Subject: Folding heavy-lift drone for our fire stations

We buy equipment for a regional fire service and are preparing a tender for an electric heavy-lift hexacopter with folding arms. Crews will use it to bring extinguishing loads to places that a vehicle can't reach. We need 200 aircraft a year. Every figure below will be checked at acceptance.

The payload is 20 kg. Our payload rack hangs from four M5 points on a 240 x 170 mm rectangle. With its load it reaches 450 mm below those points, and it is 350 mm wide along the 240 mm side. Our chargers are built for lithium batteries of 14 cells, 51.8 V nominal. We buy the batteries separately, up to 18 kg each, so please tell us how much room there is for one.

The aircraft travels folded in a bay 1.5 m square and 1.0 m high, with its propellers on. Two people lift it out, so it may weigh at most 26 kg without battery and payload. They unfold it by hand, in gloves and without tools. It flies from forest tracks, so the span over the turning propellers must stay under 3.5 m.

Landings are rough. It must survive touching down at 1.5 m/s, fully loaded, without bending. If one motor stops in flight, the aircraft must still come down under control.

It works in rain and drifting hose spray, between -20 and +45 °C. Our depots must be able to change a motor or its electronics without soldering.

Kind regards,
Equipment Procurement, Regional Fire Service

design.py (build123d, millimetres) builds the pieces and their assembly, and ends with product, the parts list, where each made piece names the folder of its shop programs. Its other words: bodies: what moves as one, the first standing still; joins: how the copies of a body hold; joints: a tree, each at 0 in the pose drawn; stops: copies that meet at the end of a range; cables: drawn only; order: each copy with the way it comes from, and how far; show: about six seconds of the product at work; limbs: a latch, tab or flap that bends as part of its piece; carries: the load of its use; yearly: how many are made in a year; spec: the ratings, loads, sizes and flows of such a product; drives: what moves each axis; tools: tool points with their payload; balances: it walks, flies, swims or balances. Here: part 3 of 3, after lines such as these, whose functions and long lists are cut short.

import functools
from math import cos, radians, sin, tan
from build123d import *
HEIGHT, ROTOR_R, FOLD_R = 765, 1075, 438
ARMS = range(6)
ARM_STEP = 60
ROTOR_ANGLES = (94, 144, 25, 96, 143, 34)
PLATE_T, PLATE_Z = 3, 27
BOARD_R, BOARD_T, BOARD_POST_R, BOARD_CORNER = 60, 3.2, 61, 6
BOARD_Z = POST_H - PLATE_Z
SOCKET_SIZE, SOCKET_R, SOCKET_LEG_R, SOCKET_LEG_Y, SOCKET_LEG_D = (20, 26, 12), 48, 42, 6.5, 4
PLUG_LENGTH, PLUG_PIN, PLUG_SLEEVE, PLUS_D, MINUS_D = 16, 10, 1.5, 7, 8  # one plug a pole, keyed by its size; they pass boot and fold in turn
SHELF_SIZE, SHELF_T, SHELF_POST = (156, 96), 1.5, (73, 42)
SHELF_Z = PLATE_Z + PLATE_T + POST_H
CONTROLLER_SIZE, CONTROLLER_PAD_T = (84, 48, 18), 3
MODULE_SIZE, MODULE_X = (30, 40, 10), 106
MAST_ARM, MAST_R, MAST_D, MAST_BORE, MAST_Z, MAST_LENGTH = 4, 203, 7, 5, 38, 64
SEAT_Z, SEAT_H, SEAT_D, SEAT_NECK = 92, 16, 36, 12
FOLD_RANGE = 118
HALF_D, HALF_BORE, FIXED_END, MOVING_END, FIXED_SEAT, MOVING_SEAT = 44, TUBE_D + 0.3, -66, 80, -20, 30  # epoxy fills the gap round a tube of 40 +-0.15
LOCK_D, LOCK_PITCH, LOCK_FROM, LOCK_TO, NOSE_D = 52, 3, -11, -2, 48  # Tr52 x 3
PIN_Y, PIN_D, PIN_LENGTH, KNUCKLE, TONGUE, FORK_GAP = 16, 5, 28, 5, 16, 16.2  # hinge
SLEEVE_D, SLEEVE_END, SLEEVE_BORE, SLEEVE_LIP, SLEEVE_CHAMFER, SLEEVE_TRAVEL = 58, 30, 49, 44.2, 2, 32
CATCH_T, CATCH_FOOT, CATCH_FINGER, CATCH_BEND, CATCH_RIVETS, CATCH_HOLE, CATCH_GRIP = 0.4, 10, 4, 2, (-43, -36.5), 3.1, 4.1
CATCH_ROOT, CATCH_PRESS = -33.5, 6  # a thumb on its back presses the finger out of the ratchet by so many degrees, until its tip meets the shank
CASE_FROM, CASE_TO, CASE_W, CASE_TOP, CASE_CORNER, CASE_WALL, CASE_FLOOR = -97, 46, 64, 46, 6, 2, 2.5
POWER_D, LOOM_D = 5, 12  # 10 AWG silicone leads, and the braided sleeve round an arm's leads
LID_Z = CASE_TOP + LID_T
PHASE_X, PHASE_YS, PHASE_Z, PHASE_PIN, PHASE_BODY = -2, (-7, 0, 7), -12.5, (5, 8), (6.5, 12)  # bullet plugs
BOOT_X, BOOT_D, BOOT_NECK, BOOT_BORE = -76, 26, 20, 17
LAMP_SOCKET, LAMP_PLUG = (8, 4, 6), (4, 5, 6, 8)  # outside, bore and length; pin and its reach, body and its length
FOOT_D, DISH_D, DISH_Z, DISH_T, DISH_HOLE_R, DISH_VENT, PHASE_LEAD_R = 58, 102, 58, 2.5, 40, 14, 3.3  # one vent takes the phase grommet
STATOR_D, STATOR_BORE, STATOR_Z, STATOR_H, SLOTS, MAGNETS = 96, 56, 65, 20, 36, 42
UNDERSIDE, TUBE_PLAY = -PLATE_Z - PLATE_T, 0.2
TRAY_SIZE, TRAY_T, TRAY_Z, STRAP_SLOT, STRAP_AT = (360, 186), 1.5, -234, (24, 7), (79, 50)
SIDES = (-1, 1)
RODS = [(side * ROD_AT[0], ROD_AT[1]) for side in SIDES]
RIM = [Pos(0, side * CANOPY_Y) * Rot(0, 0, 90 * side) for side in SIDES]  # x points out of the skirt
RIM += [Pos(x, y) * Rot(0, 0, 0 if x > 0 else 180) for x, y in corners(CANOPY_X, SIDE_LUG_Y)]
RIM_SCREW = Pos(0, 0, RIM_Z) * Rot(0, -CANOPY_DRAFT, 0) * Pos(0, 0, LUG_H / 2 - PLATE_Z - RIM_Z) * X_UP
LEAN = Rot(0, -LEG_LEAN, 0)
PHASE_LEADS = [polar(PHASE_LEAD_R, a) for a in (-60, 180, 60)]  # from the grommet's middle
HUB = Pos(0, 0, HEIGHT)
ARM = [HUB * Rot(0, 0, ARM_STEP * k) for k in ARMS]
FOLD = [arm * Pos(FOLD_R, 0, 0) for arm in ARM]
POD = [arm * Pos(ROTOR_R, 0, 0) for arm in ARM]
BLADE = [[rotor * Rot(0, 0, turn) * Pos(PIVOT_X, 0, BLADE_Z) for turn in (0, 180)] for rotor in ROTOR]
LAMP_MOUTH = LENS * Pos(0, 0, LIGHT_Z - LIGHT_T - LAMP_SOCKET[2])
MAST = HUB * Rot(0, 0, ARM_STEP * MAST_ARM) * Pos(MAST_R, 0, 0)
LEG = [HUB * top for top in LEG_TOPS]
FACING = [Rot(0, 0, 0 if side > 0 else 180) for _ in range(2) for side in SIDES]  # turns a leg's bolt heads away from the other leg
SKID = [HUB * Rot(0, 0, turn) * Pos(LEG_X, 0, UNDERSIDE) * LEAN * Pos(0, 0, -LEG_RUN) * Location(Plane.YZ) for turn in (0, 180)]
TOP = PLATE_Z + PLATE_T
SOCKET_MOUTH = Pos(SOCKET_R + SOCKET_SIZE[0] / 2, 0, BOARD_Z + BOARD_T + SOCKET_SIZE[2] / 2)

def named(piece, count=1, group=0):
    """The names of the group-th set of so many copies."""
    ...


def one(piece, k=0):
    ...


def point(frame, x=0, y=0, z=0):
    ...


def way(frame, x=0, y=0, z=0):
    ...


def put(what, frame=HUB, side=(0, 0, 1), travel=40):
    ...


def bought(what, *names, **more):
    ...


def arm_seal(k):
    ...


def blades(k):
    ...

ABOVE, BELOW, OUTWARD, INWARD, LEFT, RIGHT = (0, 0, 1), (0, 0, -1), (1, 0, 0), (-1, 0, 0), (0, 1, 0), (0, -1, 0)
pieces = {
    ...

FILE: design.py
    **bought("ISO4762 M4x16", "Collar screw", "Pod screw", "Mast screw", finish="blackened steel"), **bought("ISO10642 M4x12", "Motor screw"),
    **bought("ISO10511 M3", "Clamp nut"), **bought("ISO10511 M4", "Leg nut", "Tee nut"), **bought("ISO7040 M5", "Blade nut", finish="stainless steel"),
    **bought("ISO7380 M3x6", "Lens screw", finish="stainless steel"), **bought("TAPPING 2.2x6.5", "Light screw"),
}

bodies, joins, joints, stops, drives, limbs = {"frame": ["Lower plate-1"]}, [], [], [], [], []
LOCK_TURNS = 360 * SLEEVE_TRAVEL / LOCK_PITCH  # the thread lets go after three turns, and the sleeve slides the rest
WRAP = (FOLD_RANGE, 112, 104, 92, 70)  # how far the next five arms are folded while one goes all the way


def stowed(k):
    """The sleeve drawn back, and both blades swung in along the arm."""
    n = k + 1
    return {f"lock {n}": LOCK_TURNS, f"rotor {n}": (ARM_STEP * k + 90 - ROTOR_ANGLES[k]) % 360, f"blade {n}a": 90, f"blade {n}b": -90}


for k in ARMS:
    n = k + 1
    bodies[f"arm {n}"] = [one(p, k) for p in ("Moving half", "Preload washer", "Outer tube", "Pod clamp", "Pod key screw", "Lead boot", "Controller case", "Case lid",
                                               "Speed controller", "Phase grommet", "Lens", "Light board", "Lamp socket", "Lamp plug", "Motor base", "Stator")]
    bodies[f"arm {n}"] += [one("Lead guide", 2 * k + 1), one("Collar", 2 * k + 1), one("Collar screw", 2 * k + 1), *named("Collar rivet", 2, 2 * k + 1)]
    for piece, count in (("Pod screw", 3), ("Case screw", 4), ("Lid screw", 2), ("Lid bolt", 2), ("Controller screw", 2), ("Lens screw", 2),
                         ("Phase plug", 3), ("Light screw", 2), ("Motor screw", 4), ("Bearing outer ring", 2)):
        bodies[f"arm {n}"] += named(piece, count, k)
    bodies[f"sleeve {n}"] = [one("Lock sleeve", k), one("Sleeve O-ring", k)]
    bodies[f"rotor {n}"] = [one(p, k) for p in ("Bell", "Magnet ring", "Rotor shaft", "Bearing spacer", "Bell spacer", "Retainer", "Retainer screw", "Propeller hub", "Propeller cap")]
    for piece, count in (("Bearing inner ring", 2), ("Hub screw", 4), ("Blade bush", 2), ("Blade washer", 4), ("Pivot O-ring", 2), ("Blade bolt", 2), ("Blade nut", 2)):
        bodies[f"rotor {n}"] += named(piece, count, k)

    joins += [[one(a, k), one(b, k), how] for a, b, how in (
        ("Hinge pin", "Fixed half", "press"), ("Inner tube", "Fixed half", "clamp"), ("Outer tube", "Moving half", "clamp"), ("Pod clamp", "Outer tube", "clamp"),
        ("Stator", "Motor base", "glue"), ("Magnet ring", "Bell", "press"), ("Rotor shaft", "Bell", "press"),
        ("Phase grommet", "Motor base", "press"), ("Phase grommet", "Case lid", "press"),
        ("Hinge pin", "Fixed half", "glue"), ("Inner tube", "Fixed half", "glue"), ("Outer tube", "Moving half", "glue"),
        ("Lamp socket", "Light board", "solder"), ("Lamp plug", "Lamp socket", "press"),
        ("Arm plug", "Arm socket", "press"), ("Return plug", "Arm socket", "press"))]  # plugs hold by their sprung contacts, and pull out by hand
    joins += [[plug, one("Speed controller", k), "press"] for plug in named("Phase plug", 3, k)]
    joins += [[guide, one(half, k), how] for guide, half in zip(named("Lead guide", 2, k), ("Fixed half", "Moving half")) for how in ("press", "snap")]
    joins += [[one("Collar", 2 * k), one("Fixed half", k), "clamp"], [one("Collar", 2 * k + 1), one("Moving half", k), "clamp"],
              [one("Arm socket", k), "Distribution board-1", "solder"]]
    joins += [[one("Bearing outer ring", 2 * k), one("Motor base", k), "press"], [arm_seal(k), one("Inner tube", k), "press"]]

    first = dict(stowed(k))
    for step, angle in enumerate(WRAP[:len(ARMS) - 1], 1):
        first.update({**stowed((k + step) % 6), f"fold {(k + step) % 6 + 1}": angle})
    joints += [
        {"name": f"fold {n}", "type": "hinge", "on": "frame", "moves": f"arm {n}", "at": point(FOLD[k], 0, PIN_Y), "axis": ABOVE, "range": [0, FOLD_RANGE], "after": first,
         "holds_by": [one("Lock sleeve", k), one("Moving half", k)]},
        {"name": f"lock {n}", "type": "screw", "on": f"arm {n}", "moves": f"sleeve {n}", "at": point(FOLD[k]), "axis": way(FOLD[k], 1), "pitch": LOCK_PITCH,
         "range": [0, LOCK_TURNS], "after": {f"catch {n}": CATCH_PRESS}, "comes_out": True, "holds_by": [one("Sleeve O-ring", k), one("Moving half", k)]},
        {"name": f"rotor {n}", "type": "hinge", "on": f"arm {n}", "moves": f"rotor {n}", "at": point(POD[k], 0, 0, STATOR_Z), "axis": ABOVE}]
    for letter, blade, washer, place in zip("ab", blades(k), named("Blade washer", 2, 2 * k + 1)[::-1], BLADE[k]):
        bodies[f"blade {n}{letter}"] = [blade]
        joints.append({"name": f"blade {n}{letter}", "type": "hinge", "on": f"rotor {n}", "moves": f"blade {n}{letter}", "at": point(place), "axis": ABOVE, "range": [-90, 90],
                       "holds_by": [washer, blade]})
    stops += [{"joint": f"fold {n}", "at": end, "between": [one("Moving half", k), one("Fixed half", k)]} for end in (0, FOLD_RANGE)]
    drives.append({"joint": f"rotor {n}", "by": [one("Stator", k), one("Magnet ring", k)], "rated": 5, "peak": 10, "speed": 4100 * 6, "brake": False})
    limbs.append({"name": f"catch {n}", "of": one("Sleeve catch", k), "box": [[CATCH_ROOT, -CATCH_FOOT, -HALF_D], [0, CATCH_FOOT, 0]],
                  "at": point(FOLD[k], CATCH_ROOT, 0, -HALF_D / 2 - CATCH_T / 2), "axis": way(FOLD[k], *RIGHT), "range": [0, CATCH_PRESS]})

joins += [[a + "-1", b + "-1", how] for a, b, how in (
    ("Battery inlet", "Distribution board", "solder"), ("Controller pad", "Shelf", "glue"), ("Flight controller", "Controller pad", "glue"),
    ("Receiver", "Upper plate", "glue"), ("Regulator", "Upper plate", "glue"), ("Canopy gasket", "Lower plate", "glue"),
    ("Mast grommet", "Mast", "press"), ("Mast", "Mast clamp", "glue"),
    ("Antenna seat", "Mast", "glue"), ("Satellite antenna", "Antenna seat", "glue"), ("Battery mat", "Tray", "glue"))]
joins += [["Mast clamp-1", one("Inner tube", MAST_ARM), "clamp"]] + [[strip, "Battery mat-1", "glue"] for strip in named("Battery strip", 2)]
for i in range(4):
    joins += [[one("Leg clamp", i), one("Leg", i), "clamp"], [one("Side rail", i // 2), one("Leg clamp", i), "glue"], [one("Skid cap", i), one("Skid", i // 2), "press"],
              [one("Rail plug", i), one("Side rail", i // 2), "press"], [one("Payload nut", i), one("Tray beam", i % 2), "crimp"]]
joins += [[strap, "Tray-1", "tie"] for strap in named("Battery strap", 2)]


def arm_steps(k):
    """One arm, from its hinge to its motor; the drive's loom is drawn through boot and fold with its plugs on. It is clamped as soon as it is laid in."""
    f = FOLD[k]
    bearing = lambda i: [one("Bearing outer ring", 2 * k + i), one("Bearing inner ring", 2 * k + i)]
    rotor = [put(one("Bell", k)), put(one("Magnet ring", k), f, BELOW), put(one("Rotor shaft", k), travel=60), put(one("Bell spacer", k), f, BELOW, 50)]
    drive = [put(one("Motor base", k)), put(bearing(0), f, BELOW), put([one("Bearing spacer", k), one("Preload washer", k)]), put(bearing(1)),
             put(one("Phase grommet", k), f, BELOW), put(one("Stator", k)),
             {"group": f"bell {k + 1}", "steps": rotor}, put(f"@bell {k + 1}"),  # the shaft enters the upper bearing before the magnets reach the stator
             put(one("Retainer", k), f, BELOW), put(one("Retainer screw", k), f, BELOW), put(one("Case lid", k), f, BELOW),
             put(named("Motor screw", 4, k), f, BELOW), put(one("Speed controller", k), f, BELOW), put(named("Controller screw", 2, k), f, BELOW),
             {"put": named("Phase plug", 3, k), "path": [[10 * v for v in way(f, *INWARD)], [0, 0, -20]]}]
    sleeve = [put(one("Lock sleeve", k)), put(one("Sleeve O-ring", k), f, OUTWARD)]
    lamp = [put(one("Light board", k)), put(one("Lamp socket", k), f, INWARD)]
    light = [put(one("Lens", k)), {"group": f"lamp {k + 1}", "steps": lamp}, put(f"@lamp {k + 1}", f, INWARD), put(named("Light screw", 2, k), f, INWARD),
             put(one("Lamp plug", k), f, INWARD)]

    def socket(i, tube, side):
        rivets = named("Collar rivet", 2, 2 * k + i)
        return [put(one("Collar", 2 * k + i), f, side), put(one(tube, k), f, side, 60), put(one("Collar screw", 2 * k + i), f, LEFT), put(rivets[0], f, RIGHT), put(rivets[1], f, LEFT)]

    steps = [put(one("Fixed half", k)), put(one("Lead guide", 2 * k), f, OUTWARD),
             {"group": f"tongue {k + 1}", "steps": [put(one("Moving half", k)), put(one("Lead guide", 2 * k + 1), f, INWARD)]}, put(f"@tongue {k + 1}", f, OUTWARD),
             put(one("Hinge pin", k)), *socket(0, "Inner tube", INWARD), put(one("Sleeve catch", k), f, BELOW), put(named("Catch rivet", 2, k), f, BELOW),
             {"group": f"nut {k + 1}", "steps": sleeve}, {**put(f"@nut {k + 1}", f, OUTWARD, 100), "lead": LOCK_PITCH, "at": point(f)}, *socket(1, "Outer tube", OUTWARD)]
    if k == MAST_ARM:
        steps += [put("Mast clamp-1", f, INWARD, 150), put("Mast screw-1", f, LEFT)]
    steps += [put(arm_seal(k), f, INWARD, 120),
              put(one("Pod clamp", k), f, OUTWARD, 110), put(one("Lead boot", k)), put(one("Controller case", k)),
              put(named("Case screw", 4, k) + [one("Pod key screw", k)]), put(named("Pod screw", 3, k), f, LEFT),
              {"group": f"drive {k + 1}", "steps": drive}, put(f"@drive {k + 1}"), put(named("Lid screw", 2, k)), put(named("Lid bolt", 2, k), f, BELOW),
              {"group": f"light {k + 1}", "steps": light}, put(f"@light {k + 1}", f, OUTWARD), put(one("Lens screw", 2 * k), f, RIGHT), put(one("Lens screw", 2 * k + 1), f, LEFT)]
    return [{"group": f"boom {k + 1}", "steps": steps}, put(f"@boom {k + 1}", travel=80), put(one("Root clamp", 2 * k + 1)), put(named("Root bolt", 2, k), HUB, BELOW, 50),
            {"put": [one("Arm plug", k), one("Return plug", k)], "path": [[11 * v for v in way(f, *OUTWARD)], [0, 0, 12], [-8 * v for v in way(f, *OUTWARD)], [0, 0, 40]]}]


def propeller_steps(k):
    washers = named("Blade washer", 4, k)
    steps = [put(one("Propeller hub", k)), put(named("Blade bush", 2, k)), put(washers[:2]), put(blades(k)), put(washers[2:]), put(named("Pivot O-ring", 2, k)),
             put(one("Propeller cap", k)), put(named("Blade bolt", 2, k), HUB, BELOW), put(named("Blade nut", 2, k))]
    return [{"group": f"propeller {k + 1}", "steps": steps}, put(f"@propeller {k + 1}"), put(named("Hub screw", 4, k))]


def gear_steps(side):
    """Two legs with their clamps, rail and skid."""
    steps, pair = [], (2 * side, 2 * side + 1)
    for i in pair:
        axis, bolt = LEG[i] * LEAN, LEG[i] * FACING[i]
        steps += [put(one("Leg", i), axis, BELOW, 60), put(one("Leg bolt", i), bolt, LEFT), put(one("Leg nut", i), bolt, RIGHT, 15),
                  put(one("Leg clamp", i), axis, BELOW, 620), put(named("Clamp bolt", 2, i), bolt, LEFT), put(named("Clamp nut", 2, i), bolt, RIGHT, 15)]
    tees = named("Tee half", 4, side)
    skid = [put(one("Skid", side)), put(one("Skid cap", pair[0]), SKID[side], INWARD, 80), put(one("Skid cap", pair[1]), SKID[side], OUTWARD, 80)]
    steps += [put(one("Side rail", side), HUB, RIGHT, 210), put(one("Rail plug", pair[0]), HUB, RIGHT, 15), put(one("Rail plug", pair[1]), HUB, LEFT, 15)]
    return steps + [put(tees[1::2], SKID[side], BELOW), {"group": f"runner {side + 1}", "steps": skid},
                    put(f"@runner {side + 1}", SKID[side]), put(tees[0::2], SKID[side]), put(named("Tee bolt", 6, side), SKID[side]), put(named("Tee nut", 6, side), SKID[side], BELOW)]


order = [put("Lower plate-1"), put(named("Leg socket", 4), HUB, BELOW), put(named("Socket screw", 16)), put(named("Canopy lug", 6)), put(named("Lug screw", 12), HUB, BELOW),
         put(named("Hub spacer", 6) + named("Post", 6)), put(named("Spacer screw", 6) + named("Post foot screw", 6), HUB, BELOW),
         put(named("Rod antenna", 2), HUB, BELOW), put(named("Bulkhead nut", 2)),
         {"group": "power", "steps": [put("Distribution board-1"), put([one("Arm socket", k) for k in ARMS]), put("Battery inlet-1", HUB, BELOW)]},
         put("@power"), put(named("Post top screw", 6)), put(named("Inlet screw", 2), HUB, BELOW),
         put([one("Root clamp", 2 * k) for k in ARMS]), put(named("Root screw", 12) + named("Root key screw", 6), HUB, BELOW)]
order += [step for k in ARMS for step in arm_steps(k)]
order += [put(named("Side wall", 6), travel=70),
          {"group": "deck", "steps": [put("Upper plate-1"), put(named("Deck grommet", 2)), put(named("Post", 10)[6:]), put(named("Post foot screw", 10)[6:], HUB, BELOW)]}, put("@deck"),
          put(named("Root bolt", 12, 1), travel=50), put(named("Root screw", 12, 1) + named("Spacer screw", 6, 1)),
          *gear_steps(0), *gear_steps(1),
          {"group": "carrier", "steps": [put("Tray-1"), put(named("Tray beam", 2), HUB, BELOW), put(named("Tray rivet", 4)), put(named("Payload nut", 4), HUB, BELOW),
                                         put("Battery mat-1"), put(named("Battery strip", 2)), {"put": named("Battery strap", 2), "in_place": "threaded"}]},
          put("@carrier", HUB, BELOW), put(named("Tray screw", 4), HUB, BELOW),
          put(["Receiver-1", "Regulator-1", "Shelf-1"]), put(named("Post top screw", 10)[6:]), put("Controller pad-1"), put("Flight controller-1"),
          put("Mast grommet-1"), put("Mast-1"), put("Antenna seat-1"), put("Satellite antenna-1"), {"put": ["Canopy gasket-1"], "in_place": "wound"},
          {"put": ["Canopy-1"], "path": [[0, 0, 62], [9, 15.6, 0], [0, 0, 90]]},  # it steps aside of the antenna, which stays on
          *[put(one("Canopy screw", i), HUB * place * RIM_SCREW, ABOVE, 15) for i, place in enumerate(RIM)]]
order += [step for k in ARMS for step in propeller_steps(k)]


def lead(d, colour, *stations):
    """A cable through stations of (body, frame, place, direction)."""
    return {"d": d, "finish": colour + " rubber", "through": [[body, point(frame, *p), way(frame, *to)] for body, frame, p, to in stations]}


def loom(k, y=0, z=0):
    """Along both tubes, in waves that pay out the 33 mm of its arc about the hinge pin."""
    arm = f"arm {k + 1}"
    return [("frame", ARM[k], (125, y, z), OUTWARD), *[("frame", ARM[k], (160 + 50 * i, y, z + 11 * (-1) ** i), OUTWARD) for i in range(5)],
            ("frame", FOLD[k], (-35, y, z), OUTWARD), ("frame", FOLD[k], (-1, y, z), OUTWARD), (arm, FOLD[k], (1, y, z), OUTWARD), (arm, FOLD[k], (70, y, z), OUTWARD),
            *[(arm, FOLD[k], (110 + 50 * i, y, z + 11 * (-1) ** i), OUTWARD) for i in range(8)], (arm, POD[k], (BOOT_X - 60, y, z), OUTWARD)]


def through_arm(k, y, z, rise):
    """A lead at (y, z) in the loom, and then up through the boot at rise, as (x, y) from its middle."""
    arm, (x, across) = f"arm {k + 1}", rise
    return loom(k, y, z) + [(arm, POD[k], (BOOT_X + x - 20, across, -x), OUTWARD), (arm, POD[k], (BOOT_X + x, across, 20 - x), ABOVE),
                            (arm, POD[k], (BOOT_X + x, across, CASE_TOP - 6), ABOVE)]


PLUG_BACK, PLUG_Z = SOCKET_MOUTH.position.X + PLUG_LENGTH, SOCKET_MOUTH.position.Z
PORT_Y, PORT_Z = CONTROLLER_SIZE[1] / 2 - 1.5, SHELF_Z + SHELF_T + CONTROLLER_PAD_T + CONTROLLER_SIZE[2] / 2
DROP_Y, RISE_X = SHELF_SIZE[1] / 2 + 4, SHELF_SIZE[0] / 2 + 6  # where leads pass the shelf's edges
SIGNAL_PORTS = ((28, -1), (14, 1), (-14, 1), (-28, 1), (-14, -1), (14, -1))  # x and side of each arm's socket on the flight controller

# Rails:
#   51.8 V (58.8 charged), 150 A hovering, 215 A at rated torque, 600 A peak: battery (not fitted; it has its own fuse and cut-out) -
#     anti-spark inlet, which is the isolator - distribution board, whose surge diode clamps below 97 V
#   51.8 V, 25 A hovering, 36 A rated, 100 A peak each: board - bullet plugs - red and black 10 AWG in a braided sleeve - 120 A speed
#     controller, which limits and reports its own current, for no arm is fused
#   three phases, 52 A rated, 105 A peak: speed controller - bullet plugs - three 10 AWG leads - stator
#   12 V, 0.05 A each: speed controller's lamp output - twin lead - round plug - light board
#   5 V, 1 A: board's fused outlet - regulator - flight controller - receiver, satellite antenna
# Signals: flight controller - PWM and CAN lead - each speed controller, which cuts its motor when the signal stops;
#   board's divider - flight controller; rod antennas - coax - receiver, whose radio switch is the motor stop.
cables = []

for k in ARMS:
    arm = f"arm {k + 1}"
    for side, colour in zip(SIDES, ("black", "red")):  # one over the other at the fold, so that both bend at the pin's 16 mm
        cables.append(lead(POWER_D, colour, ("frame", ARM[k], (PLUG_BACK, side * SOCKET_LEG_Y, PLUG_Z), OUTWARD), *through_arm(k, 0, side * 2.7, (0.5, side * 2.7))))
    cables.append(lead(LOOM_D, "black", *loom(k)) | {"finish": "black fabric"})  # the braided sleeve
    x, side = SIGNAL_PORTS[k]
    cables.append(lead(3, "grey", ("frame", HUB, (x, side * PORT_Y, PORT_Z), (0, side, 0)), ("frame", HUB, (x, side * DROP_Y, PORT_Z - 13), BELOW),
                       ("frame", HUB, (x, side * DROP_Y, 28), BELOW), ("frame", ARM[k], (74, 0, 10), OUTWARD), *through_arm(k, -3.4, 0, (-4, 0))))
    for y, colour in ((1, "red"), (-1, "black")):
        cables.append(lead(1.4, colour, (arm, POD[k], (BOOT_X + 5, y, CASE_TOP - 6), BELOW), (arm, POD[k], (BOOT_X + 5, y, 12), BELOW),
                           (arm, POD[k], (BOOT_X + 17, y, 0), OUTWARD), (arm, POD[k], (LAMP_MOUTH.position.X - LAMP_PLUG[3], y, 0), OUTWARD)))
    for (x, y), across in zip(PHASE_LEADS, PHASE_YS):
        cables.append(lead(POWER_D, "black", (arm, POD[k], (x - DISH_HOLE_R, y, STATOR_Z - 3), BELOW), (arm, POD[k], (x - DISH_HOLE_R, y, LID_Z - 1), BELOW),
                           (arm, POD[k], (x - DISH_HOLE_R + 16, 0.9 * across, CASE_TOP + PHASE_Z), OUTWARD),
                           (arm, POD[k], (PHASE_X - PHASE_BODY[1], across, CASE_TOP + PHASE_Z), OUTWARD)))

MODULE_Z, MODULE_SIDE = TOP + MODULE_SIZE[2] / 2, MODULE_X - MODULE_SIZE[0] / 2
cables += [
    lead(3, "red", ("frame", HUB, (14, 24, BOARD_Z + BOARD_T), ABOVE), ("frame", HUB, (30, 12, 22), (1, -0.5, 1)), ("frame", HUB, (58, 0, MODULE_Z), OUTWARD),
         ("frame", HUB, (MODULE_SIDE, 0, MODULE_Z), OUTWARD)),
    lead(2, "red", ("frame", HUB, (MODULE_SIDE, 12, MODULE_Z), INWARD), ("frame", HUB, (RISE_X, 12, 47), ABOVE), ("frame", HUB, (70, 12, PORT_Z), INWARD),
         ("frame", HUB, (CONTROLLER_SIZE[0] / 2, 12, PORT_Z), INWARD)),
    lead(2, "grey", ("frame", HUB, (-MODULE_SIDE, 12, MODULE_Z), OUTWARD), ("frame", HUB, (-RISE_X, 12, 47), ABOVE), ("frame", HUB, (-70, 12, PORT_Z), OUTWARD),
         ("frame", HUB, (-CONTROLLER_SIZE[0] / 2, 12, PORT_Z), OUTWARD)),
    lead(2, "grey", ("frame", HUB, (-14, 24, BOARD_Z + BOARD_T), ABOVE), ("frame", HUB, (0, DROP_Y, 28), ABOVE), ("frame", HUB, (0, DROP_Y, PORT_Z - 13), ABOVE),
         ("frame", HUB, (0, PORT_Y, PORT_Z), RIGHT)),
    lead(2.5, "black", ("frame", MAST, (0, 0, SEAT_Z + SEAT_H), BELOW), ("frame", MAST, (0, 0, 33), BELOW), ("frame", MAST, (-9, 0, 24.5), INWARD),
         ("frame", MAST, (-42, 0, 24), INWARD), ("frame", MAST, (-58, 9, 33), INWARD), ("frame", MAST, (-85, 9, 33), INWARD),
         ("frame", HUB, (-28, -DROP_Y, PORT_Z), LEFT), ("frame", HUB, (-28, -PORT_Y, PORT_Z), LEFT)),
    lead(1.8, "black", ("frame", HUB, (*RODS[0], UNDERSIDE + 9), ABOVE), ("frame", HUB, (*RODS[0], PLATE_Z), ABOVE),
         ("frame", HUB, (RODS[0][0], -34, MODULE_Z), LEFT), ("frame", HUB, (RODS[0][0], -MODULE_SIZE[1] / 2, MODULE_Z), LEFT)),
    lead(1.8, "black", ("frame", HUB, (*RODS[1], UNDERSIDE + 9), ABOVE), ("frame", HUB, (*RODS[1], PLATE_Z), ABOVE), ("frame", HUB, (100, -45, MODULE_Z), INWARD),
         ("frame", HUB, (40, -62, MODULE_Z), INWARD), ("frame", HUB, (-40, -62, MODULE_Z), INWARD), ("frame", HUB, (-78, -54, MODULE_Z), (-1, 0.5, 0)),
         ("frame", HUB, (-99, -32, MODULE_Z), LEFT),
         ("frame", HUB, (-99, -MODULE_SIZE[1] / 2, MODULE_Z), LEFT)),
]


def every(joint, value):
    return {joint.format(k + 1): value for k in ARMS}


PARKED = {joint: value for k in ARMS for joint, value in stowed(k).items()}
product = {
    "name": "Heavy-lift folding hexacopter",
    "yearly": 200,
    "pieces": pieces, "bodies": bodies, "joins": joins, "joints": joints, "stops": stops, "limbs": limbs, "drives": drives, "cables": cables, "order": order,
    "balances": True,
    "tools": [{"on": "Tray-1", "at": [0, 0, HEIGHT + TRAY_Z], "payload_kg": 20}],
    "carries": [{"on": ["Tray-1"], "newtons": 380}],  # battery and payload
    "spec": {"grams": 20000, "volts": 51.8,
             "loads": [{"on": "Motor base-1", "newtons": 240, "way": ABOVE, "at": point(POD[0], 0, 0, STATOR_Z)}]},  # a rotor's peak thrust
    "show": [
        {"move": {f"rotor {k + 1}": 1440 * (1 if k % 2 else -1) for k in ARMS}, "seconds": 3, "steady": True},
        {"move": {joint: value for joint, value in PARKED.items() if joint.startswith("rotor")} | every("catch {}", CATCH_PRESS), "seconds": 0.6},
        {"move": {joint: value for joint, value in PARKED.items() if not joint.startswith("rotor")}, "seconds": 1},
        {"move": every("fold {}", FOLD_RANGE) | every("catch {}", 0), "seconds": 1.6},
    ],
}
